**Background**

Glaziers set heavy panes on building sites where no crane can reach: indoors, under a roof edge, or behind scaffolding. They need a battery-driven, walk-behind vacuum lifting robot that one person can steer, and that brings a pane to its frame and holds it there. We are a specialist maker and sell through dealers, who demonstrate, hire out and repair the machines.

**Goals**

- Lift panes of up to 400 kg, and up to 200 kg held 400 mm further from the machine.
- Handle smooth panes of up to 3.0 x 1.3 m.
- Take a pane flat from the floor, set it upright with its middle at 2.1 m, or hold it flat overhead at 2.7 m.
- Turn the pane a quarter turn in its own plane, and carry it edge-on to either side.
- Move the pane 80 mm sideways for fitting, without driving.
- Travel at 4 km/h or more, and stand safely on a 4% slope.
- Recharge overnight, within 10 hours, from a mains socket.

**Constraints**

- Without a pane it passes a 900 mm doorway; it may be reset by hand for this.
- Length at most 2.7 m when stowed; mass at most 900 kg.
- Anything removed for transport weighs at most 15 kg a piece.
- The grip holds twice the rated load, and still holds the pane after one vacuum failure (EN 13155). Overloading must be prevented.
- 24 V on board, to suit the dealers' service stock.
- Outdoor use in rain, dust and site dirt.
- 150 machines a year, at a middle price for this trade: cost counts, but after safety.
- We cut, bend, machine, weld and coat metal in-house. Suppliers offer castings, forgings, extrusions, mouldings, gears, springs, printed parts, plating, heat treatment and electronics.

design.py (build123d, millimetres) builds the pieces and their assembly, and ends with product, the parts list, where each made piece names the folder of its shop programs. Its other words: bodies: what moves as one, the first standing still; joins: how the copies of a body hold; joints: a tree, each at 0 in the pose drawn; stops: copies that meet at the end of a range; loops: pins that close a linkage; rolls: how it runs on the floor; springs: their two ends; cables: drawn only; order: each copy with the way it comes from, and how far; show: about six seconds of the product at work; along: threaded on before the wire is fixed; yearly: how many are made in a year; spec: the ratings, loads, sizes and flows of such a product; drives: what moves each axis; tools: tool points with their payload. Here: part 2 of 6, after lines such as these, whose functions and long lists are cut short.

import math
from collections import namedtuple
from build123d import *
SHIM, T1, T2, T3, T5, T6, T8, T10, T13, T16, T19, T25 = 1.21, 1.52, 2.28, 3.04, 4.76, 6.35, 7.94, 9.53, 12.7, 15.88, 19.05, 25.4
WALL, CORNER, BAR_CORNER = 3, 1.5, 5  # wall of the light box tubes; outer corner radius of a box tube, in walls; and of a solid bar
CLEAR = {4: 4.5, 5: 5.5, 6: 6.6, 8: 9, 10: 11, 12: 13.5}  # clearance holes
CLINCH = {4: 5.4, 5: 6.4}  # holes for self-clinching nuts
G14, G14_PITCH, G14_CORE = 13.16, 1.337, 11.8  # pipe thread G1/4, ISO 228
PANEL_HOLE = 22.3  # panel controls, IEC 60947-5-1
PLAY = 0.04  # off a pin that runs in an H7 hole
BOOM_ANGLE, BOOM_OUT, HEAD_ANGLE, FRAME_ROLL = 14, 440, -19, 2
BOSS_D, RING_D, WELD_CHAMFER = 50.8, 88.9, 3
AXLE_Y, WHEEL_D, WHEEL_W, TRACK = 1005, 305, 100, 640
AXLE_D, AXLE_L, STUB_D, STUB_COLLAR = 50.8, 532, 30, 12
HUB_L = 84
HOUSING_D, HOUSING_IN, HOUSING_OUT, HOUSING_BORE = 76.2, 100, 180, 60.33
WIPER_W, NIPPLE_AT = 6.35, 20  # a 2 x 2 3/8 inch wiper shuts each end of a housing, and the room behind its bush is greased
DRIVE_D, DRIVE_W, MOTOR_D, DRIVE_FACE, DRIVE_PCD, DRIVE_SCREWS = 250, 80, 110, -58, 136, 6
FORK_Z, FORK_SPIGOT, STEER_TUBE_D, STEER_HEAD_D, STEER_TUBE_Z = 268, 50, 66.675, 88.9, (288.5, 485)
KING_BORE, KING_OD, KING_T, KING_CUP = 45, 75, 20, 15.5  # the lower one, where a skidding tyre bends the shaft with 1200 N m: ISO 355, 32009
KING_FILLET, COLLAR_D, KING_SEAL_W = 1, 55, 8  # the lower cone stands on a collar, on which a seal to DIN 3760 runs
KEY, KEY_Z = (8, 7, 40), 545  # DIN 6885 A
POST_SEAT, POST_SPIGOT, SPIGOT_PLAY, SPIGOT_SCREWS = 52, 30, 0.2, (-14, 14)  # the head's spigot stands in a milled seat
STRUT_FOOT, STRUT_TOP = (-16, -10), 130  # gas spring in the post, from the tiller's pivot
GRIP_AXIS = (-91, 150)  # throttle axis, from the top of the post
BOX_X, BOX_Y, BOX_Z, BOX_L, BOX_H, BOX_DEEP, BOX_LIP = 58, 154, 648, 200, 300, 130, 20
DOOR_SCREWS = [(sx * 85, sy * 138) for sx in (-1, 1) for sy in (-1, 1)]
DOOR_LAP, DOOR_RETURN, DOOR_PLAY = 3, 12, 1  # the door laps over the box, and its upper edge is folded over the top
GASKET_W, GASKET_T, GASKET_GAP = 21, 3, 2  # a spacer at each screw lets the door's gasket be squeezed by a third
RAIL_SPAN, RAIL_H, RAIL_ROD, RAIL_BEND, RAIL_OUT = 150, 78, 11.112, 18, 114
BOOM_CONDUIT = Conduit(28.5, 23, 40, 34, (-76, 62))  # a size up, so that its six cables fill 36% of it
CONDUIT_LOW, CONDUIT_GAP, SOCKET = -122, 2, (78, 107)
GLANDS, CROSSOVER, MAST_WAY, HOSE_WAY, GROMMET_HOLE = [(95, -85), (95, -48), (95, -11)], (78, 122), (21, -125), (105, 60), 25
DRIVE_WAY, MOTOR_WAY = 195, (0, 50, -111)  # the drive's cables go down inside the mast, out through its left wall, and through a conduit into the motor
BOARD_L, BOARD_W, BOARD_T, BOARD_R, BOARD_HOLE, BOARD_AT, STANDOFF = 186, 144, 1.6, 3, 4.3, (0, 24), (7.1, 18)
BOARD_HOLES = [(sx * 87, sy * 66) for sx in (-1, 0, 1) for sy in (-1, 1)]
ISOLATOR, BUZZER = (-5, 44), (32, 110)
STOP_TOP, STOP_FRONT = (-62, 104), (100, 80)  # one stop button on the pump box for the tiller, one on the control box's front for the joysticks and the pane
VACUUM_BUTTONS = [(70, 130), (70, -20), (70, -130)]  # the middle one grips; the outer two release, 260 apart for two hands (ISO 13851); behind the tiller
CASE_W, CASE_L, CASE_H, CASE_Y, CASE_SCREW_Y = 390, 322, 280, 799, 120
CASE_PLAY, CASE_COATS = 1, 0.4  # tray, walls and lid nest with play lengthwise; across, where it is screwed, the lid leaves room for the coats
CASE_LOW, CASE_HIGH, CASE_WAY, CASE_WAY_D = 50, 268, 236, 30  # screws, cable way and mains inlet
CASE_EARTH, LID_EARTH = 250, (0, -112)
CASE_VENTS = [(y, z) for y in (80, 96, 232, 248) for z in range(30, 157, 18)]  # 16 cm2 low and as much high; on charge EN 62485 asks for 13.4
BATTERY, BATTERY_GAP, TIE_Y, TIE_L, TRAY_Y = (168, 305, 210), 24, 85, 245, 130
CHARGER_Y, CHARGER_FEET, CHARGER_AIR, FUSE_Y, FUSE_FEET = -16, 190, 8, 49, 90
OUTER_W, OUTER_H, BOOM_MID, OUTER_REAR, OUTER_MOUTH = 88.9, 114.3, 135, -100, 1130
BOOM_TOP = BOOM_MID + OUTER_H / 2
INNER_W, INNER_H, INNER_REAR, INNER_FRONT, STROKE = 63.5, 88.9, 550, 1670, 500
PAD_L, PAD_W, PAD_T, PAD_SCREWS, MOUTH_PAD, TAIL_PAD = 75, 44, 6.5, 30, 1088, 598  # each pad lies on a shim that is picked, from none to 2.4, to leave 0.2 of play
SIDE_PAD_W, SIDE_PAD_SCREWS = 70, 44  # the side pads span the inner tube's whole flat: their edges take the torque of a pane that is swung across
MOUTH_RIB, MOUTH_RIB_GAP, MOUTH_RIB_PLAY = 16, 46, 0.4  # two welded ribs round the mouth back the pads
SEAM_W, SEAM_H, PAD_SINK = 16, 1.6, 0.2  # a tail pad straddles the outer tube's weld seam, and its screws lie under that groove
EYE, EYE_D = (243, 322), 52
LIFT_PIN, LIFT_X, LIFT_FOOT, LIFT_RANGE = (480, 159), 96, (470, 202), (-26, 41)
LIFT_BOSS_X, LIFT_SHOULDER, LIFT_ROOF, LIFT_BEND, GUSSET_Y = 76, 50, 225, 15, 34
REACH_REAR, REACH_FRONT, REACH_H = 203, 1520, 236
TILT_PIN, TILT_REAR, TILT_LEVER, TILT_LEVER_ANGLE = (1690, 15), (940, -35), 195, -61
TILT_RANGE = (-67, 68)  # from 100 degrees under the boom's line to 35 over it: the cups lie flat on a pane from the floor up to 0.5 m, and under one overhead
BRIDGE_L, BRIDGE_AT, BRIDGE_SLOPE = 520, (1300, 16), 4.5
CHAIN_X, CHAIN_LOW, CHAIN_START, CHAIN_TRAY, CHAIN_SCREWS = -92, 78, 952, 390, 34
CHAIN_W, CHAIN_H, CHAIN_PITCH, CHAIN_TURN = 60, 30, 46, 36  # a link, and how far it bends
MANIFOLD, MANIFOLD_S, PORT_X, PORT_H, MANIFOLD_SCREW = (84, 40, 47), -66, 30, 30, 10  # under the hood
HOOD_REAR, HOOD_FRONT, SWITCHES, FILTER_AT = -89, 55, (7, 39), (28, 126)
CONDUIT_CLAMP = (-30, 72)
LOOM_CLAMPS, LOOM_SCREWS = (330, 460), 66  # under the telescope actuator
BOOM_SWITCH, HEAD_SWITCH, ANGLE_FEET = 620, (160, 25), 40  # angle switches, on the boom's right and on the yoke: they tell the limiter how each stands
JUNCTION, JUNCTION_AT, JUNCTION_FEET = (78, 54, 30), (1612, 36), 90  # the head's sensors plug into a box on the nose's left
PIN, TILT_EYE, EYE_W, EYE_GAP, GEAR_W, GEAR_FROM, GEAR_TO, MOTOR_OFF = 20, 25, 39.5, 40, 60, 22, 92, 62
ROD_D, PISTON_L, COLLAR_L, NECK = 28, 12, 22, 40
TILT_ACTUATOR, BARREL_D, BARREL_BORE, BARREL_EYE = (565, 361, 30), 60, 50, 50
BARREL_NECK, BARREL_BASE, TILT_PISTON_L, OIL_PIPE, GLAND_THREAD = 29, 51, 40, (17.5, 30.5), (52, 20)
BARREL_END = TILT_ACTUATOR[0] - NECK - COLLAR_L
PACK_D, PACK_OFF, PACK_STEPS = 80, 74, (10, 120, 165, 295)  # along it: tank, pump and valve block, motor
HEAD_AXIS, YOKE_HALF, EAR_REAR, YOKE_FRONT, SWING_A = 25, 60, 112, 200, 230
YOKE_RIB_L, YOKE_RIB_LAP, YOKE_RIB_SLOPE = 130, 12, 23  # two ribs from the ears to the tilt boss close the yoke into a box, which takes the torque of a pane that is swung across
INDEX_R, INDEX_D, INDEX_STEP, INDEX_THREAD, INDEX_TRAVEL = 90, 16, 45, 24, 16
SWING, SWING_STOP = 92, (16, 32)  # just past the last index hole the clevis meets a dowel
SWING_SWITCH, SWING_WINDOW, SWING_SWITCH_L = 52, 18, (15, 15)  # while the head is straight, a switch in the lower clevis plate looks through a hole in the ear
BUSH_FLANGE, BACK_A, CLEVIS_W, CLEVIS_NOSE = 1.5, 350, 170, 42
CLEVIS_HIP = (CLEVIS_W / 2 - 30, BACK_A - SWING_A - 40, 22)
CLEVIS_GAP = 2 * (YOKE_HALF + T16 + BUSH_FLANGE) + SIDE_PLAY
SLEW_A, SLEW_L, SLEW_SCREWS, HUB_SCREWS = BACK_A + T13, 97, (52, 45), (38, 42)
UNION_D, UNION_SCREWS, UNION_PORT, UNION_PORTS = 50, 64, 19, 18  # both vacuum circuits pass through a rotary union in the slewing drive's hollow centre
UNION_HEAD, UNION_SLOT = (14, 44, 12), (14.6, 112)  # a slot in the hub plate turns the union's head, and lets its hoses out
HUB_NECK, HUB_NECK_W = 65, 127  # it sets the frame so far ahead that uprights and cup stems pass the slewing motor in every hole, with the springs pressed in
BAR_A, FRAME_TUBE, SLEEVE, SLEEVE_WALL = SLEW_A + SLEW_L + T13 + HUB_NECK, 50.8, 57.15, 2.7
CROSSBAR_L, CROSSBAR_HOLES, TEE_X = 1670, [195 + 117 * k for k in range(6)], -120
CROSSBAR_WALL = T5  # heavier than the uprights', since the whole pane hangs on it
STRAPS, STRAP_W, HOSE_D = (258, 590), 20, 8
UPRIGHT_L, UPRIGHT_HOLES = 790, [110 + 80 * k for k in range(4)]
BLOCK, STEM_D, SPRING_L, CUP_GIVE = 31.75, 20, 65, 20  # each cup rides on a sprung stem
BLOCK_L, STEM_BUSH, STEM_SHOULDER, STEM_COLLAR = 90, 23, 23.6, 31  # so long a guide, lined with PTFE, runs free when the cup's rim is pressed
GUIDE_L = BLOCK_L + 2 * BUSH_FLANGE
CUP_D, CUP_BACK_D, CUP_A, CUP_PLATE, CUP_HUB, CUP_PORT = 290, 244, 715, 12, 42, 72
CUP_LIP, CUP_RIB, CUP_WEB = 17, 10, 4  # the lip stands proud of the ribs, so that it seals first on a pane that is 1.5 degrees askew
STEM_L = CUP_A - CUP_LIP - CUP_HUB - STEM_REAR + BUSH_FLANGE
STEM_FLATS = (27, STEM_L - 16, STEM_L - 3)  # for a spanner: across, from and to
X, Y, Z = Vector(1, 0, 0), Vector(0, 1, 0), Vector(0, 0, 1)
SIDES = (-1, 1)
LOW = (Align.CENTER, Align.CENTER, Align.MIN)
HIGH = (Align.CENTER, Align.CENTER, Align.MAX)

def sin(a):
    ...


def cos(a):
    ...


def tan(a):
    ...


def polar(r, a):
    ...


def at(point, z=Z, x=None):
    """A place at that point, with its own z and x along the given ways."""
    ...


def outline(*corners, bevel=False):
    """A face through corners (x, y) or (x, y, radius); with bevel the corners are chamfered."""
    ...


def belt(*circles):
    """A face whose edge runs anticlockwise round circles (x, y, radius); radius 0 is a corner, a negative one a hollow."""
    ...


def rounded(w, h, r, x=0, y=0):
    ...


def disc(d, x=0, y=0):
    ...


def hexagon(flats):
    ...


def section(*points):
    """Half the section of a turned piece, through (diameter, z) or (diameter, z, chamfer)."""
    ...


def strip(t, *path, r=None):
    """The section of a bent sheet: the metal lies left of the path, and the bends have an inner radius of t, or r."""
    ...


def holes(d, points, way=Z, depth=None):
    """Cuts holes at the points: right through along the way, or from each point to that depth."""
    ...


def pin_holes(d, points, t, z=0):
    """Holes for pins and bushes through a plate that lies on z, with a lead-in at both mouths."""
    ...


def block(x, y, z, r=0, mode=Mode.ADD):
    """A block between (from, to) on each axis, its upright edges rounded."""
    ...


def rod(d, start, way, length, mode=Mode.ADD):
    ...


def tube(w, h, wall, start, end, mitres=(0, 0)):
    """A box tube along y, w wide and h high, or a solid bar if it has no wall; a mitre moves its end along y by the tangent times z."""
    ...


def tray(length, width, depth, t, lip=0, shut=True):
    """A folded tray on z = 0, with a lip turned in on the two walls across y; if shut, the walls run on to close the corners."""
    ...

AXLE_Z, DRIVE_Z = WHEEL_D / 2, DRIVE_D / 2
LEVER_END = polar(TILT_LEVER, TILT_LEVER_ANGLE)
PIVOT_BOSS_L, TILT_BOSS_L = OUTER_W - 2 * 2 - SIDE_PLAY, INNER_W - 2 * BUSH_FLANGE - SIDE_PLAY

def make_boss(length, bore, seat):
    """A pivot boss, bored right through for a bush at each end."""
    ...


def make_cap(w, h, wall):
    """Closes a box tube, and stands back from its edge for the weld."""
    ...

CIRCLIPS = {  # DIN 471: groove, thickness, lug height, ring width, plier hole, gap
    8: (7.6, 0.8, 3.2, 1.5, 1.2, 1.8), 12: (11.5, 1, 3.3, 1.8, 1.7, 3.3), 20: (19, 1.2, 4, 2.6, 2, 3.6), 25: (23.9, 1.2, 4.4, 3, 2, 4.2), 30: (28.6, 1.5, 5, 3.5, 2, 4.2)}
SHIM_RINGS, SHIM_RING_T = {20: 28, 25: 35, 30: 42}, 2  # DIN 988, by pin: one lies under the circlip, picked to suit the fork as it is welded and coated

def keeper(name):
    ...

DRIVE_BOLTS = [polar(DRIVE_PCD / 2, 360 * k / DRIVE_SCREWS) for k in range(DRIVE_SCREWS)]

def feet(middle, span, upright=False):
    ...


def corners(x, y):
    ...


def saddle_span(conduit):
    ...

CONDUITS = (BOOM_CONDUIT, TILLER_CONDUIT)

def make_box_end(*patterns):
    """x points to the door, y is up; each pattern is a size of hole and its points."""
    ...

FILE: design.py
def make_control_box_rear():
    return make_box_end((PANEL_HOLE, [SOCKET]), *[(c.thread + 0.3, [(c.out, CONDUIT_LOW)]) for c in CONDUITS],
                        (CLINCH[4], [p for c in CONDUITS for y in c.saddles for p in feet((c.out, y), saddle_span(c))]))


def make_control_box_front():
    return make_box_end((PANEL_HOLE, [*GLANDS, STOP_FRONT]))


def make_pump_box_rear():
    return make_box_end((PANEL_HOLE, [BUZZER, *VACUUM_BUTTONS]))


def make_pump_box_front():
    return make_box_end((PANEL_HOLE, GLANDS[:1]), (GROMMET_HOLE + 0.2, [HOSE_WAY]))


def make_box_door():
    """Its outer face is z = 0, and z points into the box."""
    top = BOX_H / 2 + DOOR_PLAY + T2
    with BuildPart() as door:
        extrude(Plane.YZ * strip(T2, (-BOX_H / 2 - DOOR_LAP, 0), (top, 0), (top, DOOR_RETURN)), amount=BOX_L / 2 + DOOR_LAP, both=True)
        holes(CLEAR[5], DOOR_SCREWS)
    return door.part


def make_door_gasket():
    """Drawn at its free thickness. The box's lips and the edges of its ends press into it."""
    w, h = BOX_L + 2 * DOOR_LAP, BOX_H
    with BuildPart() as gasket:
        extrude(rounded(w, h, 4).cut(rounded(w - GASKET_W, h - 2 * GASKET_W, 4)), amount=GASKET_T)
        holes(10, DOOR_SCREWS)
    return gasket.part


def make_guard_rail():
    with BuildPart() as rail:
        with BuildLine(Plane.XZ):
            FilletPolyline((-RAIL_SPAN / 2, 0), (-RAIL_SPAN / 2, RAIL_H), (RAIL_SPAN / 2, RAIL_H), (RAIL_SPAN / 2, 0), radius=RAIL_BEND)
        sweep(disc(RAIL_ROD, -RAIL_SPAN / 2))
        holes(5, [(s * RAIL_SPAN / 2, 0) for s in SIDES], Z, 12)
        holes(4.2, [(s * RAIL_SPAN / 2, 0) for s in SIDES], Z, 15)
    return rail.part


def make_battery_tray():
    with BuildPart() as battery_tray:
        tray(CASE_W - 2 * T2, CASE_L - 2 * T2 - CASE_PLAY, CASE_LOW + 14, T2, shut=False)
        holes(CLEAR[8], [(0, s * y) for s in SIDES for y in (TIE_Y, TRAY_Y)])
        holes(CLINCH[5], [(0, s * CASE_SCREW_Y, CASE_LOW) for s in SIDES], X)
    return battery_tray.part


def make_battery_wall():
    """Half of the battery box's wall: x runs along the robot, y is up, z points inward."""
    leg = CASE_W / 2 - 0.25
    with BuildPart() as wall:
        extrude(Plane.XZ * strip(T2, (-CASE_L / 2, leg), (-CASE_L / 2, 0), (CASE_L / 2, 0), (CASE_L / 2, leg)), amount=CASE_H, dir=Y)
        holes(CLEAR[5], [(s * CASE_SCREW_Y, CASE_LOW) for s in SIDES])
        holes(CLINCH[5], [(s * CASE_SCREW_Y, CASE_HIGH) for s in SIDES])
        holes(5, [(0, CASE_EARTH)])
        holes(8, [(CASE_L / 2, y, z) for y, z in CASE_VENTS], -X, T2)
        holes(CASE_WAY_D, [(0, CASE_WAY, CASE_W / 2)], X)
    return wall.part


def make_battery_lid():
    with BuildPart() as lid:
        tray(CASE_W + 2 * T2 + CASE_COATS, CASE_L + 2 * T2 + CASE_PLAY, 26, T2)
        holes(CLEAR[5], [(0, s * CASE_SCREW_Y, CASE_H + 2 * T2 - CASE_HIGH) for s in SIDES], X)
        holes(5, [LID_EARTH])
    return lid.part


def make_battery_clamp():
    with BuildPart() as clamp:
        extrude(rounded(220, 200, 10), amount=T5)
        holes(CLEAR[8], [(0, s * TIE_Y) for s in SIDES])
        holes(4, feet((0, CHARGER_Y), CHARGER_FEET) + feet((0, FUSE_Y), FUSE_FEET))
    return clamp.part


def make_relay_board():
    with BuildPart() as board:
        extrude(rounded(BOARD_L, BOARD_W, BOARD_R), amount=BOARD_T)
        holes(BOARD_HOLE, BOARD_HOLES)
    return board.part


# ---------------------------------------------------------------- boom
def faces_of(w, h):
    """The four faces of a boom tube, each with its z pointing outward and its x along the boom."""
    return [at((0, 0, h / 2), Z, Y), at((0, 0, -h / 2), -Z, Y), at((-w / 2, 0, 0), -X, Y), at((w / 2, 0, 0), X, Y)]


LOOM_FEET = [p for y in LOOM_CLAMPS for p in feet((0, y), LOOM_SCREWS)]
BRACKET_TOP, BRACKET_REACH = LIFT_ROOF - LIFT_PIN[1], LIFT_BOSS_X + LIFT_SHOULDER - 0.2 - OUTER_W / 2 - T8


def make_outer_boom():
    with BuildPart() as boom:
        tube(OUTER_W, OUTER_H, T5, OUTER_REAR, OUTER_MOUTH)
        holes(CLEAR[5], feet((0, MOUTH_PAD), PAD_SCREWS, True))
        holes(CLEAR[5], [(0, MOUTH_PAD, s * SIDE_PAD_SCREWS / 2) for s in SIDES], X)
        holes(5, [(s * x, y, OUTER_H / 2) for s in SIDES for x, y in ((MANIFOLD_SCREW, MANIFOLD_S), FILTER_AT)], -Z, 2 * T5)
        holes(4, [(x, y, OUTER_H / 2) for x, y in feet(CONDUIT_CLAMP, saddle_span(BOOM_CONDUIT), True) + LOOM_FEET], -Z, 2 * T5)
        holes(4, [(OUTER_W / 2, BOOM_SWITCH + s * ANGLE_FEET / 2, 0) for s in SIDES], -X, 2 * T5)
    return boom.part


def make_boom_cap():
    return make_cap(OUTER_W, OUTER_H, T5)


def make_mouth_rib():
    w, h, r = OUTER_W + MOUTH_RIB_PLAY, OUTER_H + MOUTH_RIB_PLAY, CORNER * T5
    with BuildPart() as rib:
        extrude(rounded(OUTER_W + 2 * MOUTH_RIB, OUTER_H + 2 * MOUTH_RIB, r + MOUTH_RIB), amount=T16)
        extrude(rounded(w, h, r), amount=T16, mode=Mode.SUBTRACT)
    return rib.part


def make_boom_cheek():
    """Carries the pivot, the lifting eye and the telescope actuator."""
    with BuildPart() as cheek:
        extrude(belt((0, 0, 60), (345, 20, -60), (520, 92, 12), (520, LIFT_ROOF - 9, 12), (350, LIFT_ROOF + 33, -30), (*EYE, 48), (105, BOOM_TOP + 24, -25),
                     (OUTER_REAR + 12, BOOM_TOP - 15, 14), (OUTER_REAR + 12, 92, 14)), amount=T8)
        holes(EYE_D, [EYE])
        holes(40.4, [(0, 0)])
        pin_holes(PIN, [(REACH_REAR, REACH_H)], T8)
    return cheek.part


def make_pivot_ring():
    with BuildPart() as ring:
        revolve(section((30, -T8 + 0.3, 0.5), (40, -T8 + 0.3, 0.5), (40, 0), (RING_D, 0), (RING_D, T10, 1.5), (30, T10, 0.5)), Axis.Z)
        holes(6, [(0, -keeper("Boom pin"))])
    return ring.part


def make_lift_boss():
    with BuildPart() as boss:
        revolve(section((16, 0), (43, 0, 1), (43, LIFT_BOSS_X - OUTER_W / 2 - T8, 1), (16, LIFT_BOSS_X - OUTER_W / 2 - T8)), Axis.Z)
    return boss.part


def make_lift_bracket():
    """Reaches over a lift actuator's eye; its outer face is z = 0, and y is up from the pin."""
    top, reach = BRACKET_TOP, BRACKET_REACH
    with BuildPart() as bracket:
        extrude(Plane.YZ * strip(T10, (-34, 0), (top, 0), (top, reach), r=LIFT_BEND), amount=46, both=True)
        extrude(belt((0, 0, 34), (46, 20, 0), (46, top, 0), (-46, top, 0), (-46, 20, 0)), amount=reach, mode=Mode.INTERSECT)
        pin_holes(PIN, [(0, 0)], T10)
    return bracket.part


def make_lift_gusset():
    """Stiffens the bracket's bend, beside the eye; x points outward from the cheek."""
    top, reach = BRACKET_TOP - T10, BRACKET_REACH - T10
    with BuildPart() as gusset:
        extrude(outline((0, 20), (reach, 20), (reach, top, LIFT_BEND), (0, top), bevel=True), amount=T8)
    return gusset.part


def make_chain_tray():
    reach = CHAIN_W / 2 + 4 - CHAIN_X - OUTER_W / 2
    with BuildPart() as chain_tray:
        extrude(Plane.XZ * strip(T5, (-reach, 0), (0, 0), (0, 55)), amount=CHAIN_TRAY, dir=-Y)
        holes(5, [(CHAIN_X + OUTER_W / 2 + s * CHAIN_SCREWS / 2, -CHAIN_PITCH / 2) for s in SIDES])
    return chain_tray.part


def make_inner_boom():
    with BuildPart() as boom:
        tube(INNER_W, INNER_H, T6, INNER_REAR, INNER_FRONT)
        for way in (X, Z):
            holes(6, [(0, TAIL_PAD + s * PAD_SCREWS / 2, 0) for s in SIDES], way)
    return boom.part


def make_nose_cap():
    return make_cap(INNER_W, INNER_H, T6)


def make_nose_plate():
    """Its ear takes the telescope actuator, its lobe the tilt pin, and its tail the tilt actuator; the lever pin comes up into the hollow of its belly."""
    rear, lever = OUTER_MOUTH + BOOM_OUT + 8, Vector(TILT_PIN) + Vector(polar(TILT_LEVER, TILT_LEVER_ANGLE + HEAD_ANGLE - BOOM_ANGLE + TILT_RANGE[0]))
    with BuildPart() as plate:
        extrude(belt((*TILT_REAR, 32), (1380, -8, 60), (lever.X, lever.Y - 7, -28), (*TILT_PIN, 42), (1637, 228, 25), (REACH_FRONT, REACH_H, 24), (rear - 10, REACH_H - 34, -10),
                     (rear - 30, 76, -30), (1030, -22, 28)), amount=T10)  # the front edge runs straight from lobe to ear
        pin_holes(25, [TILT_PIN], T10)
        pin_holes(TILT_EYE, [TILT_REAR], T10)
        pin_holes(PIN, [(REACH_FRONT, REACH_H)], T10)
        holes(6, [(TILT_PIN[0], TILT_PIN[1] - keeper("Tilt pin"))])
        holes(4, feet(JUNCTION_AT, JUNCTION_FEET, True))
    return plate.part


def make_nose_bridge():
    with BuildPart() as bridge:
        extrude(rounded(INNER_W, BRIDGE_L, 2), amount=T6)
    return bridge.part


def make_chain_bracket():
    reach = CHAIN_W / 2 + 4 - CHAIN_X - INNER_W / 2 - T10
    with BuildPart() as bracket:
        extrude(outline((0, -35), (0, 30), (-reach, 30, 8), (-reach, -35, 8)), amount=T5)
        holes(5, [(CHAIN_X + INNER_W / 2 + T10 + s * CHAIN_SCREWS / 2, 0) for s in SIDES])
    return bracket.part


PAD_HOLES, SIDE_PAD_HOLES = feet((0, 0), PAD_SCREWS), feet((0, 0), SIDE_PAD_SCREWS, True)


def make_pad_shim(width=PAD_W, screws=PAD_HOLES):
    with BuildPart() as shim:
        extrude(rounded(PAD_L, width, 4), amount=SHIM)
        holes(CLEAR[6], screws)
    return shim.part


def make_side_shim():
    return make_pad_shim(SIDE_PAD_W, PAD_HOLES + SIDE_PAD_HOLES)


def make_mouth_pad(width=PAD_W, screws=PAD_HOLES):
    with BuildPart() as pad:
        extrude(rounded(PAD_L, width, 4), amount=PAD_T)
        holes(6, screws)
    return pad.part


def make_side_mouth_pad():
    return make_mouth_pad(SIDE_PAD_W, SIDE_PAD_HOLES)


def make_tail_pad(width=PAD_W):
    with BuildPart() as pad:
        extrude(rounded(PAD_L, width, 4), amount=PAD_T)
        block((-PAD_L, PAD_L), (-SEAM_W / 2, SEAM_W / 2), (PAD_T - SEAM_H, PAD_T), mode=Mode.SUBTRACT)
        with Locations([(x, y, PAD_T - SEAM_H) for x, y in PAD_HOLES]):
            CounterSinkHole(CLEAR[6] / 2, 13.44 / 2 + PAD_SINK, counter_sink_angle=90)  # for a head to ISO 10642
    return pad.part


def make_side_tail_pad():
    return make_tail_pad(SIDE_PAD_W)


def make_manifold():
    """One passage for each vacuum circuit, G1/4 at both ends: the gauge behind, the release valve in front."""
    w, length, h = MANIFOLD
    with BuildPart() as manifold:
        extrude(rounded(w, length, 3), amount=h)
        holes(G14_CORE, [(s * PORT_X, 0, PORT_H) for s in SIDES], Y)
        for end in SIDES:
            holes(G14, [(s * PORT_X, end * length / 2, PORT_H) for s in SIDES], Y * -end, 15)
        holes(CLEAR[5], [(s * MANIFOLD_SCREW, 0) for s in SIDES])
    return manifold.part


def make_vacuum_hood():
    """Its top is z = 0, z points down to the boom, and y to the rear; the origin is over the manifold."""
    half, deep, rear, front = OUTER_W / 2 + T2, MANIFOLD[2] + T2 - 1.5, MANIFOLD_S - HOOD_REAR + T2, MANIFOLD_S - HOOD_FRONT
    with BuildPart() as hood:
        extrude(Plane.XZ.offset(2 * T2 - rear) * strip(T2, (-half, deep), (-half, 0), (half, 0), (half, deep)), amount=rear - 2 * T2 - front, dir=-Y)
        extrude(Plane.YZ * strip(T2, (0, 0), (rear, 0), (rear, deep)), amount=half - 2 * T2, both=True)
        holes(CLEAR[5], [(s * MANIFOLD_SCREW, 0) for s in SIDES])
        holes(17, [(s * PORT_X, rear, MANIFOLD[2] + T2 - PORT_H) for s in SIDES], -Y, T2)
        holes(10.3, [(half, MANIFOLD_S - y, 20) for y in SWITCHES], -X, T2)
    return hood.part


# ---------------------------------------------------------------- head
def make_yoke_plate():
    top, bottom = HEAD_AXIS + YOKE_HALF, HEAD_AXIS - YOKE_HALF
    with BuildPart() as plate:
        extrude(belt((0, 0, 40), (*LEVER_END, 30), (EAR_REAR - 6, bottom - 12, -12), (YOKE_FRONT, bottom, 0), (YOKE_FRONT, top, 0), (EAR_REAR - 4, top - 30, 30)), amount=T8)
        holes(44.8, [(0, 0)])
        pin_holes(TILT_EYE, [LEVER_END], T8)
        holes(4, feet(HEAD_SWITCH, ANGLE_FEET, True))
    return plate.part


def make_tilt_boss():
    return make_boss(TILT_BOSS_L, 28, 44.45)


def make_yoke_web():
    with BuildPart() as web:
        extrude(rounded(EYE_GAP + 2 * T8 + 10, 2 * YOKE_HALF, 2), amount=T8)
    return web.part


def make_yoke_rib():
    """From its end at an ear, along y to the tilt boss; z points into the yoke. The gap at the boss vents and drains the box."""
    with BuildPart() as rib:
        extrude(rounded(EYE_GAP, YOKE_RIB_L, 2, 0, YOKE_RIB_L / 2), amount=T8)
    return rib.part


def swing_stops():
    """Where a dowel on the index circle meets the clevis plate's flank at each end of the swing."""
    x, y, r = CLEVIS_HIP
    flank = math.atan2(y, x) - math.acos((CLEVIS_NOSE - r) / math.hypot(x, y))
    angle = math.degrees(flank + math.acos((CLEVIS_NOSE + SWING_STOP[0] / 2) / INDEX_R)) - SWING
    return [polar(INDEX_R, a) for a in (angle, 180 - angle)]


def make_yoke_ear():
    """Carries a swing bush, and round it the index holes and two stops."""
    rear, marks = EAR_REAR - SWING_A, range(0, 181, INDEX_STEP)
    with BuildPart() as ear:
        extrude(belt((-30, rear + 6, 6), (30, rear + 6, 6), (0, 0, INDEX_R + 20)), amount=T16)
        pin_holes(28, [(0, 0)], T16)
        pin_holes(INDEX_D, [polar(INDEX_R, a) for a in marks], T16)
        pin_holes(SWING_STOP[0], swing_stops(), T16)
        holes(SWING_WINDOW, [(0, SWING_SWITCH)])
    return ear.part


def make_clevis_plate():
    front, (x, y, r) = BACK_A - SWING_A, CLEVIS_HIP
    with BuildPart() as plate:
        extrude(belt((0, 0, CLEVIS_NOSE), (x, y, r), (CLEVIS_W / 2 - 8, front, 0), (8 - CLEVIS_W / 2, front, 0), (-x, y, r)), amount=T16)
        pin_holes(25, [(0, 0)], T16)
        holes(INDEX_THREAD, [(0, INDEX_R)])
        holes(6, [(0, keeper("Swing pin"))])
        holes(8, [(0, SWING_SWITCH)])
    return plate.part


def make_clevis_back():
    with BuildPart() as back:
        extrude(rounded(CLEVIS_W, CLEVIS_GAP + 2 * T16 + 20, 12), amount=T13)
        holes(UNION_D, [(0, 0)])
        holes(5, feet((0, 0), UNION_SCREWS, True))
        holes(CLEAR[10], corners(*SLEW_SCREWS))
    return back.part


def make_hub_plate():
    with BuildPart() as plate:
        extrude(disc(150), amount=T13)
        extrude(rounded(*UNION_SLOT, 4), amount=T13, mode=Mode.SUBTRACT)
        holes(CLEAR[10], corners(*HUB_SCREWS))
    return plate.part


def make_hub_neck():
    """The slot in the hub plate vents and drains it."""
    with BuildPart() as neck:
        tube(HUB_NECK_W, FRAME_TUBE, T5, 0, HUB_NECK)
    return neck.part


def make_crossbar():
    with BuildPart() as bar:
        tube(FRAME_TUBE, FRAME_TUBE, CROSSBAR_WALL, -CROSSBAR_L / 2, CROSSBAR_L / 2)
        holes(10.5, [(0, s * y) for s in SIDES for y in CROSSBAR_HOLES])
        holes(4, [(0, TEE_X, 0)], X)
    return bar.part


def make_upright():
    with BuildPart() as bar:
        tube(FRAME_TUBE, FRAME_TUBE, WALL, -UPRIGHT_L / 2, UPRIGHT_L / 2)
        holes(10.5, [(0, 0)] + [(0, s * y) for s in SIDES for y in UPRIGHT_HOLES])
    return bar.part


def make_cross_sleeve():
    with BuildPart() as sleeve:
        tube(SLEEVE, SLEEVE, SLEEVE_WALL, -40, 40)
        holes(10.5, [(0, 0)])
    return sleeve.part


def make_cup_sleeve():
    with BuildPart() as sleeve:
        tube(SLEEVE, SLEEVE, SLEEVE_WALL, -35, 35)
        holes(10.5, [(0, 0)])
        holes(8, [(SLEEVE / 2, 0, 0)], -X, 2 * SLEEVE_WALL)
    return sleeve.part


def make_stem_block():
    with BuildPart() as guide:
        Box(BLOCK, BLOCK, BLOCK_L, align=LOW)
        pin_holes(STEM_BUSH, [(0, 0)], BLOCK_L)
    return guide.part


def make_cup_stem():
    """From its rear shoulder at z = 0 to the cup's hub, M16 at both ends; a plain neck centres the washer."""
    collar, shank = GUIDE_L + SPRING_L, STEM_D - PLAY
    with BuildPart() as stem:
        revolve(section((0, -27), (16, -27, 1.2), (16, -5.5), (12.8, -5.5), (12.8, -2.5), (16, -2.5), (16, 0), (shank, 0, 0.5), (shank, GUIDE_L + CUP_GIVE), (STEM_SHOULDER, GUIDE_L + CUP_GIVE), (STEM_SHOULDER, collar),
                        (STEM_COLLAR, collar), (STEM_COLLAR, STEM_L, 1), (12.8, STEM_L), (12.8, STEM_L + 3), (16, STEM_L + 3), (16, STEM_L + 24, 1.2), (0, STEM_L + 24)), Axis.Z)
        across, start, end = STEM_FLATS
        for s in SIDES:
            block((-across, across), sorted((s * across / 2, s * across)), (start, end), mode=Mode.SUBTRACT)
    return stem.part


def make_cup_spring():
    with BuildPart() as spring:
        Cylinder(STEM_COLLAR / 2, SPRING_L, align=LOW)
        Cylinder(STEM_COLLAR / 2 - 3.5, SPRING_L, align=LOW, mode=Mode.SUBTRACT)
    return spring.part


def make_cup_casting(stock=0):
    """A dished disc with a raised rim, a hub and a boss for the hose; stock lies on the rim and on the three faces that are milled."""
    rim, web, draft = CUP_BACK_D / 2, CUP_PLATE - 2, tan(2)
    with BuildPart() as casting:
        revolve(Plane.XZ * outline((0, -stock), (rim + stock * (1 + 5 * draft), -stock), (rim + stock, web - stock / 2), (rim - 10, web + 5, 8), (96, web + 5, 12), (88, web, 12), (56, web, 20), (28, web + 15, 12),
                                   (22, CUP_HUB), *[(22 - stock * draft, CUP_HUB + stock)] * bool(stock), (0, CUP_HUB + stock)), Axis.Z)
        revolve(Pos(CUP_PORT, 0) * section((0, 1), (28, 1), (28, web), (24, CUP_PLATE), *[(24 - 2 * stock * draft, CUP_PLATE + stock)] * bool(stock), (0, CUP_PLATE + stock)), Axis((CUP_PORT, 0, 0), Z))
    return casting.part


def make_cup_back():
    """Its sealed face is z = 0."""
    with BuildPart() as back:
        add(make_cup_casting())
        holes(16, [(0, 0, CUP_HUB)], -Z, 28)
        holes(14, [(0, 0, CUP_HUB)], -Z, 33)
        holes(G14, [(CUP_PORT, 0)])
    return back.part


CUP_SEAL = [(170, 0), (170, -CUP_RIB), (182, -CUP_RIB), (186, -CUP_WEB), (206, -CUP_WEB), (210, -CUP_RIB), (222, -CUP_RIB), (226, -CUP_WEB), (CUP_BACK_D + 2, -CUP_WEB),
            (CUP_D - 6, -CUP_LIP), (CUP_D, -CUP_LIP), (CUP_D, 1.5 - CUP_LIP), (CUP_BACK_D + 14, -1), (CUP_BACK_D + 10, CUP_PLATE - 4), (CUP_BACK_D + 0.1, CUP_PLATE - 4), (CUP_BACK_D + 0.1, 0)]


def make_cup_seal():
    """A sealing lip, and two ribs that the pane is drawn against."""
    with BuildPart() as seal:
        revolve(section(*CUP_SEAL), Axis.Z)
        for turn in (0, 90):  # gaps in the ribs let the vacuum through to the lip
            extrude(Pos(0, 0, -CUP_LIP) * Rot(0, 0, turn) * rounded(236, 8, 0), amount=CUP_LIP - CUP_WEB, mode=Mode.SUBTRACT)
    return seal.part


# ---------------------------------------------------------------- bought: fasteners and bearings
CAP_HEADS = {4: (7, 3), 5: (8.5, 4), 6: (10, 5), 8: (13, 6), 10: (16, 8)}  # ISO 4762: head, key
BUTTON_HEADS = {4: (7.6, 2.2, 2.5), 5: (9.5, 2.75, 3), 6: (10.5, 3.3, 4)}  # ISO 7380: head, height, key
HEXAGONS = {5: (8, 3.5, 4.7), 8: (13, 5.3, 6.8), 10: (16, 6.4, 8.4), 12: (18, 7.5, 10.8), 16: (24, 10, 14.8), 20: (30, 12.5, 18)}  # flats, bolt head, nut


def make_cap_screw(d, length):
    with BuildPart() as screw:
        revolve(section((0, -length), (d, -length, 0.5), (d, 0), (CAP_HEADS[d][0], 0), (CAP_HEADS[d][0], d, d / 10), (0, d)), Axis.Z)
        extrude(Pos(0, 0, d / 2) * hexagon(CAP_HEADS[d][1]), amount=d, mode=Mode.SUBTRACT)
    return screw.part


def make_button_screw(d, length):
    head, high, key = BUTTON_HEADS[d]
    with BuildPart() as screw:
        revolve(section((0, -length), (d, -length, 0.5), (d, 0), (head, 0), (head, high * 0.15), (head * 0.8, high * 0.6), (head * 0.45, high), (0, high)), Axis.Z)
        extrude(Pos(0, 0, high * 0.4) * hexagon(key), amount=high, mode=Mode.SUBTRACT)
    return screw.part


def make_countersunk_screw():
    with BuildPart() as screw:
        revolve(section((0, -16), (6, -16, 0.5), (6, -3.72), (13.44, 0), (0, 0)), Axis.Z)
        extrude(hexagon(4), amount=-2.4, mode=Mode.SUBTRACT)
    return screw.part


def make_bolt(d, length):
    with BuildPart() as bolt:
        Cylinder(d / 2, length, align=HIGH)
        extrude(hexagon(HEXAGONS[d][0]), amount=HEXAGONS[d][1])
    return bolt.part


def make_tie_rod():
    with BuildPart() as tie:
        Cylinder(4, TIE_L, align=HIGH)
    return tie.part


def make_lock_nut(d):
    flats, _, high = HEXAGONS[d]
    with BuildPart() as nut:
        extrude(hexagon(flats), amount=high)
        revolve(section((0, high), (0.94 * flats, high), (0.8 * flats, high + 0.3 * d), (0, high + 0.3 * d)), Axis.Z)
        holes(d, [(0, 0)])
    return nut.part


def make_weld_nut(d, flats, high):
    with BuildPart() as nut:
        extrude(hexagon(flats), amount=high)
        holes(d, [(0, 0)])
    return nut.part


def make_clinch_nut(d, body):
    with BuildPart() as nut:
        revolve(section((d, -0.9), (CLINCH[d], -0.9), (CLINCH[d], 0), (body, 0), (body, 2), (d, 2)), Axis.Z)
    return nut.part


def make_earth_stud():
    with BuildPart() as stud:
        revolve(section((0, 0), (5, 0), (5, 12, 0.6), (0, 12)), Axis.Z)
    return stud.part


def make_ring_terminal():
    with BuildPart() as terminal:
        extrude(belt((0, 0, 4.5), (11, -2.4, 0), (11, 2.4, 0)), amount=1)
        rod(4.8, (9, 0, 2.4), X, 8)
        holes(5.3, [(0, 0)])
    return terminal.part


def make_pad_insert():
    with BuildPart() as insert:
        revolve(section((5, -5), (6, -5), (6, 0), (5, 0)), Axis.Z)
    return insert.part


def make_washer(bore, d, t):
    with BuildPart() as washer:
        revolve(section((bore, 0), (d, 0), (d, t), (bore, t)), Axis.Z)
    return washer.part


SHOULDER_SCREWS = {10: (8, 13, 16, 7, 5), 16: (12, 18, 24, 11, 8), 20: (16, 22, 30, 14, 10)}  # ISO 7379: thread, its length, head, its height, key


def make_shoulder_screw(d, length):
    """The shoulder seats on z = 0."""
    thread, long, head, high, key = SHOULDER_SCREWS[d]
    with BuildPart() as screw:
        revolve(section((0, -long), (thread, -long, 1), (thread, -2), (thread - 2.6, -2), (thread - 2.6, 0), (d - PLAY, 0), (d - PLAY, length), (head, length), (head, length + high, 1.5), (0, length + high)), Axis.Z)
        extrude(Pos(0, 0, length + 0.45 * high) * hexagon(key), amount=high, mode=Mode.SUBTRACT)
    return screw.part


def make_circlip(d):
    groove, t, lug, back, hole, gap = CIRCLIPS[d]
    inner, across = groove / 2, gap / 2 + hole
    with BuildPart() as circlip:
        with BuildSketch() as flat:
            with Locations((0, 0.2 * back)):
                Circle(inner + 0.8 * back)
            with Locations([(s * across, -0.6 * inner) for s in SIDES]):
                Rectangle(2 * hole, inner + lug, align=(Align.CENTER, Align.MAX))
            Circle(inner + lug, mode=Mode.INTERSECT)
            Circle(inner, mode=Mode.SUBTRACT)
            Rectangle(gap, inner + 2 * lug, align=(Align.CENTER, Align.MAX), mode=Mode.SUBTRACT)
            fillet(flat.vertices(), 0.15 * back)
            with Locations([(s * across, -math.sqrt((inner + lug - hole) ** 2 - across**2)) for s in SIDES]):
                Circle(hole / 2, mode=Mode.SUBTRACT)
        extrude(amount=t)
    return circlip.part


def make_flanged_bush(bore, d, length, flange, t):
    """ISO 3547; the flange seats on z = 0."""
    with BuildPart() as bush:
        revolve(section((bore, t - length), (d, t - length, 0.5), (d, 0), (flange, 0), (flange, t), (bore, t, 0.5)), Axis.Z)
    return bush.part


def make_bearing_cup(d, width):
    with BuildPart() as cup:
        revolve(section((d - 10.8, 0), (d, 0, 0.6), (d, width), (d - 3.4, width)), Axis.Z)
    return cup.part

def make_bearing_cone(bore, d, t, cup):
    """The inner ring with its rollers and cage."""
    with BuildPart() as cone:
        revolve(section((bore, 0, 0.3), (bore + 5, 0), (d - 10.4, 1), (d - 3.5, cup), (d - 12, t - 2), (d - 12, t), (bore, t, 1.1)), Axis.Z)
    return cone.part


def make_kingpin_seal():
    """Its back is z = 0, and its lip looks at the bearing."""
    w = KING_SEAL_W
    with BuildPart() as seal:
        revolve(section((COLLAR_D + 3.5, 0), (KING_OD, 0, 0.7), (KING_OD, w, 0.7), (KING_OD - 5, w), (KING_OD - 5, 2.2), (COLLAR_D + 5, 2.2), (COLLAR_D + 5, w - 0.4), (COLLAR_D + 3.5, w - 0.4),
                        (COLLAR_D, w - 2.2), (COLLAR_D + 3.5, 2.2)), Axis.Z)
    return seal.part


def make_v_ring():
    """Stretched onto the steering tube; its lip runs on z = 0."""
    d, bore = STEER_TUBE_D, STEER_TUBE_D - 2
    with BuildPart() as ring:
        revolve(section((bore, -9), (d + 9, -9), (d + 9, -6), (d + 3, -4.6), (d + 9, -1), (d + 8, 0), (bore, -4.5)), Axis.Z)
    return ring.part


def make_wiper():
    """Its face is flush with the housing at z = 0, and its lip stands out."""
    with BuildPart() as wiper:
        revolve(section((AXLE_D + 3, -WIPER_W), (HOUSING_BORE, -WIPER_W, 0.5), (HOUSING_BORE, 0), (AXLE_D + 4, 0), (AXLE_D + 1, 2), (AXLE_D, 1.5), (AXLE_D + 3, -3)), Axis.Z)
    return wiper.part


def make_grease_nipple():
    """DIN 71412 A, M6."""
    with BuildPart() as nipple:
        revolve(section((2.5, -5.5), (6, -5.5, 0.6), (6, 3), (4.9, 4.4), (4.9, 5.8), (6.5, 6.8), (6.5, 7.9), (3.2, 10.5), (2, 10.5), (2, 10), (0, 10), (0, 3), (2.5, 3)), Axis.Z)
        extrude(Rot(0, 0, 30) * hexagon(7).cut(disc(2.5)), amount=3)
        with Locations((0, 0, 9.6)):
            Sphere(0.9)  # the ball that closes it
    return nipple.part


def make_shim_ring(d):
    return make_washer(d + 0.1, SHIM_RINGS[d], SHIM_RING_T)


def make_dowel(d, length):
    with BuildPart() as dowel:
        revolve(section((0, 0), (d, 0, d / 10), (d, length, d / 10), (0, length)), Axis.Z)
    return dowel.part


def make_key():
    with BuildPart() as key:
        with BuildSketch():
            SlotOverall(KEY[2], KEY[0])
        extrude(amount=KEY[1])
    return key.part


def make_lock_pin():
    with BuildPart() as pin:
        revolve(section((0, -80), (12, -80, 2), (12, 0), (24, 0), (24, 8, 1), (19, 10), (19, 44), (27, 50), (27, 62, 4), (0, 62)), Axis.Z)
    return pin.part


def make_plunger_body():
    with BuildPart() as body:
        Cylinder(INDEX_THREAD / 2, T16 + 0.8, align=HIGH)
        extrude(hexagon(27), amount=28)
        holes(INDEX_D - 0.04, [(0, 0)])
    return body.part


def make_plunger_pin():
    """With a T-handle for the whole hand."""
    d, tip = INDEX_D - 0.1, -T16 - 0.8 - INDEX_TRAVEL
    with BuildPart() as pin:
        revolve(section((0, tip), (d, tip, 1), (d, 28), (22, 28), (22, 36), (18, 44), (18, 58), (0, 58)), Axis.Z)
        extrude(Plane.XZ * rounded(80, 18, 7, 0, 58), amount=10, both=True)
    return pin.part


def make_star_knob():
    """DIN 6336, 32 with an M6 stud; the stud's tip is the origin."""
    with BuildPart() as knob:
        Cylinder(3, 12, align=LOW)
        rod(12, (0, 0, 12), Z, 10)
        rod(32, (0, 0, 22), Z, 10)
        holes(9, [(*polar(18, 360 * k / 7), 22) for k in range(7)], Z, 10)
    return knob.part


def make_tube_plug(size, wall):
    with BuildPart() as plug:
        extrude(rounded(size, size, CORNER * wall), amount=3)
        extrude(rounded(size - 2 * wall, size - 2 * wall, wall), amount=-14)
        extrude(Pos(0, 0, -14) * rounded(size - 2 * wall - 4, size - 2 * wall - 4, wall), amount=14, mode=Mode.SUBTRACT)
    return plug.part


# ---------------------------------------------------------------- bought: wheels and drives
def make_tyre():
    r, half, blocks = WHEEL_D / 2, WHEEL_W / 2, 30
    with BuildPart() as tyre:
        revolve(Plane.XZ * outline((78, 8 - half), (100, -half, 30), (r - 6, -half, 18), (r, -14, 60), (r, 14, 60), (r - 6, half, 18), (100, half, 30), (78, half - 8)), Axis.Z)
        for z in (-27, -9, 9, 27):
            revolve(section((WHEEL_D - 14, z - 1.5), (WHEEL_D + 2, z - 1.5), (WHEEL_D + 2, z + 1.5), (WHEEL_D - 14, z + 1.5)), Axis.Z, mode=Mode.SUBTRACT)
        rows = [(-half - 1, -27, 0, 20), (-27, -9, 0.5, 6), (-9, 9, 0, 6), (9, 27, 0.5, 6), (27, half + 1, 0, 20)]  # staggered tread blocks
        grooves = [Rot(0, 0, 360 * (k + shift) / blocks) * Plane.XZ.location * outline((r - (deep if z0 < -30 else 6), z0), (r + 2, z0), (r + 2, z1), (r - (deep if z1 > 30 else 6), z1))
                   for z0, z1, shift, deep in rows for k in range(blocks)]
        extrude(grooves, amount=2.5, both=True, mode=Mode.SUBTRACT)
    return tyre.part


def make_rim():
    half, hub = WHEEL_W / 2 - 8, HUB_L / 2
    flange = [(150, half + 2), (172, half + 6), (172, half + 3), (156, half)]  # keeps the tyre on
    with BuildPart() as rim:
        revolve(section((STUB_D, -hub), (72, -hub, 2), (72, -5), (148, -5), *[(d, -z) for d, z in flange], *flange[::-1], (148, 5), (72, 5), (72, hub, 2), (STUB_D, hub)), Axis.Z)
        extrude([at((*polar(55, 72 * k), 0)) * hexagon(13) for k in range(5)], amount=12, both=True)  # the bolts of the split rim
    return rim.part


def make_drive_motor():
    """The fixed part of the drive wheel: the motor left of the fork's flange, the gears inside the wheel."""
    with BuildPart() as motor:
        revolve(section((0, -150), (96, -150, 3), (96, -140), (MOTOR_D, -140, 2), (MOTOR_D, -122), (MOTOR_D - 4, -122), (MOTOR_D - 4, -100), (MOTOR_D, -100), (MOTOR_D, DRIVE_FACE), (156, DRIVE_FACE, 1), (156, -DRIVE_W / 2 - 0.5),
                        (139.8, -DRIVE_W / 2 - 0.5), (139.8, DRIVE_W / 2 + 0.5), (150, DRIVE_W / 2 + 0.5), (150, 48, 2), (118, 48), (118, 88, 2), (0, 88)), Axis.Z)
        holes(8, [(x, y, DRIVE_FACE) for x, y in DRIVE_BOLTS], Z, 16)
        holes(30, [MOTOR_WAY], Y, 10)
        holes(22, [MOTOR_WAY], -Y, 16)
    return motor.part


def make_drive_tyre():
    with BuildPart() as tyre:
        revolve(Plane.XZ * outline((70, -DRIVE_W / 2), (DRIVE_Z, -DRIVE_W / 2, 8), (DRIVE_Z, DRIVE_W / 2, 8), (70, DRIVE_W / 2)), Axis.Z)
    return tyre.part


def make_drive_brake():
    with BuildPart() as brake:
        revolve(section((0, 88), (112, 88), (112, 104, 2), (0, 104)), Axis.Z)
    return brake.part


def make_brake_cover():
    with BuildPart() as cover:
        revolve(section((108, 104), (126, 104), (126, 142, 4), (0, 142), (0, 139), (120, 139), (120, 107), (108, 107)), Axis.Z)
        slots = [at((*polar(57, 30 * k), z), Vector(polar(1, 30 * k)), Z) * rounded(7, 22, 3) for k in range(12) for z in (116, 129)]
        extrude(slots, amount=8, mode=Mode.SUBTRACT)
    return cover.part


def make_actuator_housing():
    """Rear eye, gearbox and motor; the pin lies along x, and the rod points along y."""
    with BuildPart() as housing:
        extrude(Plane.XZ.offset(-GEAR_FROM) * rounded(GEAR_W, GEAR_W + MOTOR_OFF, 22, 0, MOTOR_OFF / 2), amount=GEAR_TO - GEAR_FROM, dir=Y)
        extrude(Plane.YZ * belt((0, 0, PIN / 2 + 8), (GEAR_FROM, -18, 0), (GEAR_FROM, 18, 0)), amount=EYE_W / 2, both=True)
        holes(PIN, [(0, 0, 0)], X)
        rod(GEAR_W - 2, (0, GEAR_TO, MOTOR_OFF), Y, 140)
        rod(GEAR_W - 14, (0, GEAR_TO + 140, MOTOR_OFF), Y, 10)
    return housing.part


def make_actuator_tube(drawn_in, stroke, d):
    end = drawn_in - NECK - COLLAR_L
    with BuildPart() as profile:
        extrude(Plane.XZ.offset(-GEAR_TO) * rounded(d + 14, d + 16, 9), amount=end - GEAR_TO, dir=Y)
        holes(d + 6.2, [(0, end, 0)], -Y, stroke + PISTON_L)
    return profile.part


def make_actuator_collar(d):
    with BuildPart() as collar:
        extrude(Plane.XZ * rounded(d + 18, d + 20, 10), amount=COLLAR_L, dir=Y)
        holes(d + 0.1, [(0, 0, 0)], Y)
    return collar.part


def make_actuator_rod(stroke, d):
    """From its eye back to the nut, which stops at both ends of the tube."""
    length = NECK + COLLAR_L + stroke
    with BuildPart() as ram:
        rod(d, (0, -12, 0), -Y, length - 12)
        rod(d + 6, (0, -length, 0), -Y, PISTON_L)
        extrude(Plane.YZ * belt((0, 0, PIN / 2 + 7), (-26, 15, 0), (-26, -15, 0)), amount=EYE_W / 2, both=True)
        holes(PIN, [(0, 0, 0)], X)
    return ram.part


def cylinder_eye(s):
    """An eye round the origin, whose neck points along y, or against it."""
    extrude(Plane.YZ * belt((0, 0, BARREL_EYE / 2), (s * BARREL_NECK, -s * 18, 0), (s * BARREL_NECK, s * 18, 0)), amount=EYE_W / 2, both=True)
    holes(TILT_EYE, [(0, 0, 0)], X)


def make_tilt_housing():
    """The cylinder's rear eye and base, and the power pack."""
    tank, pump, motor, end = PACK_STEPS
    with BuildPart() as housing:
        cylinder_eye(1)
        rod(BARREL_D, (0, BARREL_NECK, 0), Y, BARREL_BASE - BARREL_NECK)
        block((-26, 26), (BARREL_NECK, motor), (20, PACK_OFF))
        rod(BARREL_D, (0, BARREL_BASE, 0), Y, motor, Mode.SUBTRACT)
        extrude(Plane.XZ.offset(-pump) * outline((-26, 34), (26, 34), (PACK_D / 2, 54), (PACK_D / 2, PACK_OFF + PACK_D / 2, 8), (-PACK_D / 2, PACK_OFF + PACK_D / 2, 8), (-PACK_D / 2, 54)),
                amount=motor - pump, dir=Y)
        revolve(at((0, 0, PACK_OFF), Y) * section((0, tank), (PACK_D - 2, tank, 8), (PACK_D - 2, end - 14), (PACK_D - 8, end - 14), (PACK_D - 8, end, 4), (0, end)), Axis((0, 0, PACK_OFF), Y))
    return housing.part


def make_tilt_barrel():
    """With the steel pipe that leads from the valve block to the rod's side."""
    _, stroke, d = TILT_ACTUATOR
    port, (x, z) = BARREL_BASE + TILT_PISTON_L + stroke + 8, OIL_PIPE
    with BuildPart() as barrel:
        rod(BARREL_D, (0, BARREL_BASE, 0), Y, BARREL_END - BARREL_BASE)
        rod(14, (0, port, 0), Vector(x, 0, z), BARREL_D / 2 + 11)
        rod(8, (x, PACK_STEPS[2], z), Y, port - PACK_STEPS[2])
        holes(BARREL_BORE, [(0, BARREL_BASE, 0)], Y, TILT_PISTON_L + stroke)
        holes(GLAND_THREAD[0], [(0, BARREL_END, 0)], -Y, GLAND_THREAD[1])
        holes(d + 0.1, [(0, 0, 0)], Y)
    return barrel.part


def make_tilt_gland():
    bore, (d, length) = TILT_ACTUATOR[2] + 0.1, GLAND_THREAD
    with BuildPart() as gland:
        revolve(at((0, 0, 0), Y) * section((bore, -length), (d, -length, 1), (d, 0), (BARREL_D, 0), (BARREL_D, COLLAR_L, 2), (bore, COLLAR_L)), Axis.Y)
    return gland.part


def make_tilt_rod():
    """From its eye back to the piston, which stops at both ends of the barrel."""
    drawn_in, _, d = TILT_ACTUATOR
    with BuildPart() as ram:
        cylinder_eye(-1)
        rod(d, (0, -BARREL_NECK, 0), -Y, drawn_in - BARREL_BASE - BARREL_NECK)
        rod(BARREL_BORE - 0.2, (0, BARREL_BASE - drawn_in, 0), Y, TILT_PISTON_L)
    return ram.part


WORM = (82, 34)  # the worm's axis: to the left, and ahead of the mounting face


def make_slew_housing():
    """Its mounting face is z = 0, and y is up."""
    with BuildPart() as housing:
        revolve(section((UNION_D, 0), (168, 0, 3), (168, 70, 5), (110.2, 70), (110.2, 40), (UNION_D, 40)), Axis.Z)
        rod(54, (WORM[0], -72, WORM[1]), Y, 140)
        block((WORM[0] - 33, WORM[0] + 33), (58, 98), (WORM[1] - 33, WORM[1] + 33), 4)
        holes(110.2, [(0, 0, 40)], Z, 40)
        holes(10, [(x, y, 0) for x, y in corners(*SLEW_SCREWS)], Z, 22)
    return housing.part


def make_slew_ring():
    with BuildPart() as ring:
        revolve(section((UNION_D + 2, 40.1), (110, 40.1), (110, 71), (140, 71), (140, SLEW_L, 1), (UNION_D + 2, SLEW_L)), Axis.Z)
        holes(10, [(x, y, SLEW_L) for x, y in corners(*HUB_SCREWS)], -Z, 22)
    return ring.part


def make_slew_motor():
    with BuildPart() as motor:
        revolve(section((0, 0), (62, 0), (62, 50), (58, 52), (58, 185, 4), (16, 185), (16, 200, 2), (0, 200)), Axis.Z)
    return motor.part


def make_union_body():
    """Its flange lies on the rear of the clevis' back, at z = 0; both push-in ports point along x."""
    with BuildPart() as body:
        revolve(section((0, -32), (48, -32, 2), (48, -6), (UNION_SCREWS + 12, -6, 1), (UNION_SCREWS + 12, 0), (UNION_D - 0.4, 0), (UNION_D - 0.4, 70, 1), (25, 70), (25, 0), (0, 0)), Axis.Z)
        holes(CLEAR[5], feet((0, 0), UNION_SCREWS, True))
        for _, y in feet((0, 0), UNION_PORTS, True):
            rod(14, (0, y, -UNION_PORT), X, 36)
            holes(HOSE_D, [(36, y, -UNION_PORT)], -X, 14)
    return body.part


def make_union_shaft():
    """Its head is z = 0, and has a push-in port at each end."""
    (w, length, h), foot = UNION_HEAD, 0.4 - SLEW_L - T13
    with BuildPart() as shaft:
        revolve(section((0, foot), (24.9, foot, 1), (24.9, foot + 70), (32, foot + 70), (32, -4, 1), (w, -4), (w, 0), (0, 0)), Axis.Z)
        block((-w / 2, w / 2), (-length / 2, length / 2), (0, h), 2)
        for s in SIDES:
            holes(HOSE_D, [(0, s * length / 2, h / 2)], Y * -s, 14)
    return shaft.part


STRUT_L = math.dist(STRUT_FOOT, (0, STRUT_TOP))


def make_strut_tube():
    with BuildPart() as cylinder:
        rod(18, (0, -10, 0), -Y, 75)
        extrude(Plane.YZ * belt((0, 0, 7), (-10, 7, 0), (-10, -7, 0)), amount=4, both=True)
        holes(8.1, [(0, 0, 0)], X)
        holes(8.1, [(0, -85, 0)], Y, 60)
    return cylinder.part


def make_strut_rod():
    with BuildPart() as ram:
        rod(8, (0, 6, 0), Y, STRUT_L - 62)
        extrude(Plane.YZ * belt((0, 0, 7), (10, -5, 0), (10, 5, 0)), amount=4.01, both=True)
        holes(8.1, [(0, 0, 0)], X)
    return ram.part


# ---------------------------------------------------------------- bought: tiller head
GRIP_D = 28


def make_tiller_head():
    """Stands on the post at z = 0, with a spigot inside it; the neck spreads where the two grips come back into it."""
    (y, z), spigot = GRIP_AXIS, POST_SEAT - SPIGOT_PLAY
    rows = [(0, 0, 64, 64, 0), (-11, 26, 84, 66, 16), (-34, 62, 136, 62, 32), (-60, 102, 80, 64, 34), (y + 4, z - 8, 72, 62, 34)]  # y, z, width, depth, lean
    with BuildPart() as head:
        loft([Pos(0, a, b) * Rot(lean, 0, 0) * rounded(w, d, 6 + lean / 2) for a, b, w, d, lean in rows])
        extrude(Plane.YZ * disc(86, y, z), amount=38, both=True)
        extrude(rounded(spigot, spigot, 5), amount=-POST_SPIGOT)
        chamfer(head.edges().group_by(Axis.Z)[0], 1)
        for s in SIDES:
            loop = [(76, y, z), (130, y + 2, z - 15), (178, y + 6, z - 47), (185, y + 11, z - 75), (150, y + 24, z - 94), (95, y + 44, z - 97), (40, y + 56, z - 89)]
            path = Edge.make_spline([Vector(s * p[0], *p[1:]) for p in loop], [X * s, X * -s])
            sweep(at((s * 76, y, z), X) * disc(GRIP_D), path)
            rod(GRIP_D, (s * 76, y, z), X * -s, 45)
            holes(6, [(s * spigot / 2, a, -POST_SPIGOT / 2) for a in SPIGOT_SCREWS], X * -s, 12)
    return head.part


def make_belly_pad():
    """A crowned cushion that wraps the head's barrel."""
    with BuildPart() as pad:
        revolve(outline((-37, 43), (37, 43), (35, 55, 9), (0, 59, 120), (-35, 55, 9)), Axis.X)
        split(bisect_by=Plane(origin=(0, 0, 0), z_dir=(0, -sin(42), cos(42))).offset(10))
    return pad.part


def make_throttle():
    """A butterfly on the grip, with a wing above and one behind; both sides use the same one."""
    with BuildPart() as throttle:
        extrude(Plane.YZ.offset(38) * belt((0, 0, 24), (*polar(33, 45), 6), (*polar(33, 135), 6)), amount=22)
        for a in (45, 135):
            extrude(Rot(a - 90, 0, 0) * Plane.XZ.location * outline((50, 16), (62, 16), (84, 33, 4), (84, 39, 2), (50, 39)), amount=4, both=True)
        holes(GRIP_D + 0.2, [(0, 0, 0)], X)
    return throttle.part


def make_horn_bar():
    with BuildPart() as bar:
        extrude(Plane.YZ * rounded(14, 12, 4, 0, -49), amount=38, both=True)
    return bar.part


# ---------------------------------------------------------------- bought: panel devices; the panel's face is z = 0
def make_device_front(*profile, bore=0):
    """A 22 mm threaded barrel, and above the panel the profile (diameter, z, chamfer)."""
    with BuildPart() as front:
        revolve(section((bore, -14), (22, -14, 0.5), (22, 0), *profile), Axis.Z)
    return front.part


def make_device_block(deep):
    """The nut and contact block behind the panel, which they touch at z = 0."""
    with BuildPart() as contacts:
        Cylinder(14.5, 12, align=HIGH)
        block((-15, 15), (-15, 15), (-deep, -12), 2)
        holes(22, [(0, 0, 0)], -Z, 13)
    return contacts.part


def make_joystick():
    with BuildPart() as stick:
        revolve(section((0, -14), (22, -14, 0.5), (22, 0), (30, 0), (30, 8, 1), (24, 8), (24, 16), (19, 19), (19, 25), (12, 34), (6, 38), (6, 58), (0, 58)), Axis.Z)
        with Locations((0, 0, 62)):
            Sphere(7.5)
    return stick.part


def make_stop_button():
    return make_device_front((29.5, 0), (29.5, 11), (20, 11), (20, 20), (40, 22), (40, 35, 3), (0, 39))


def make_lamp():
    return make_device_front((29, 0), (29, 6, 1), (22, 6), (22, 11, 3), (0, 11))
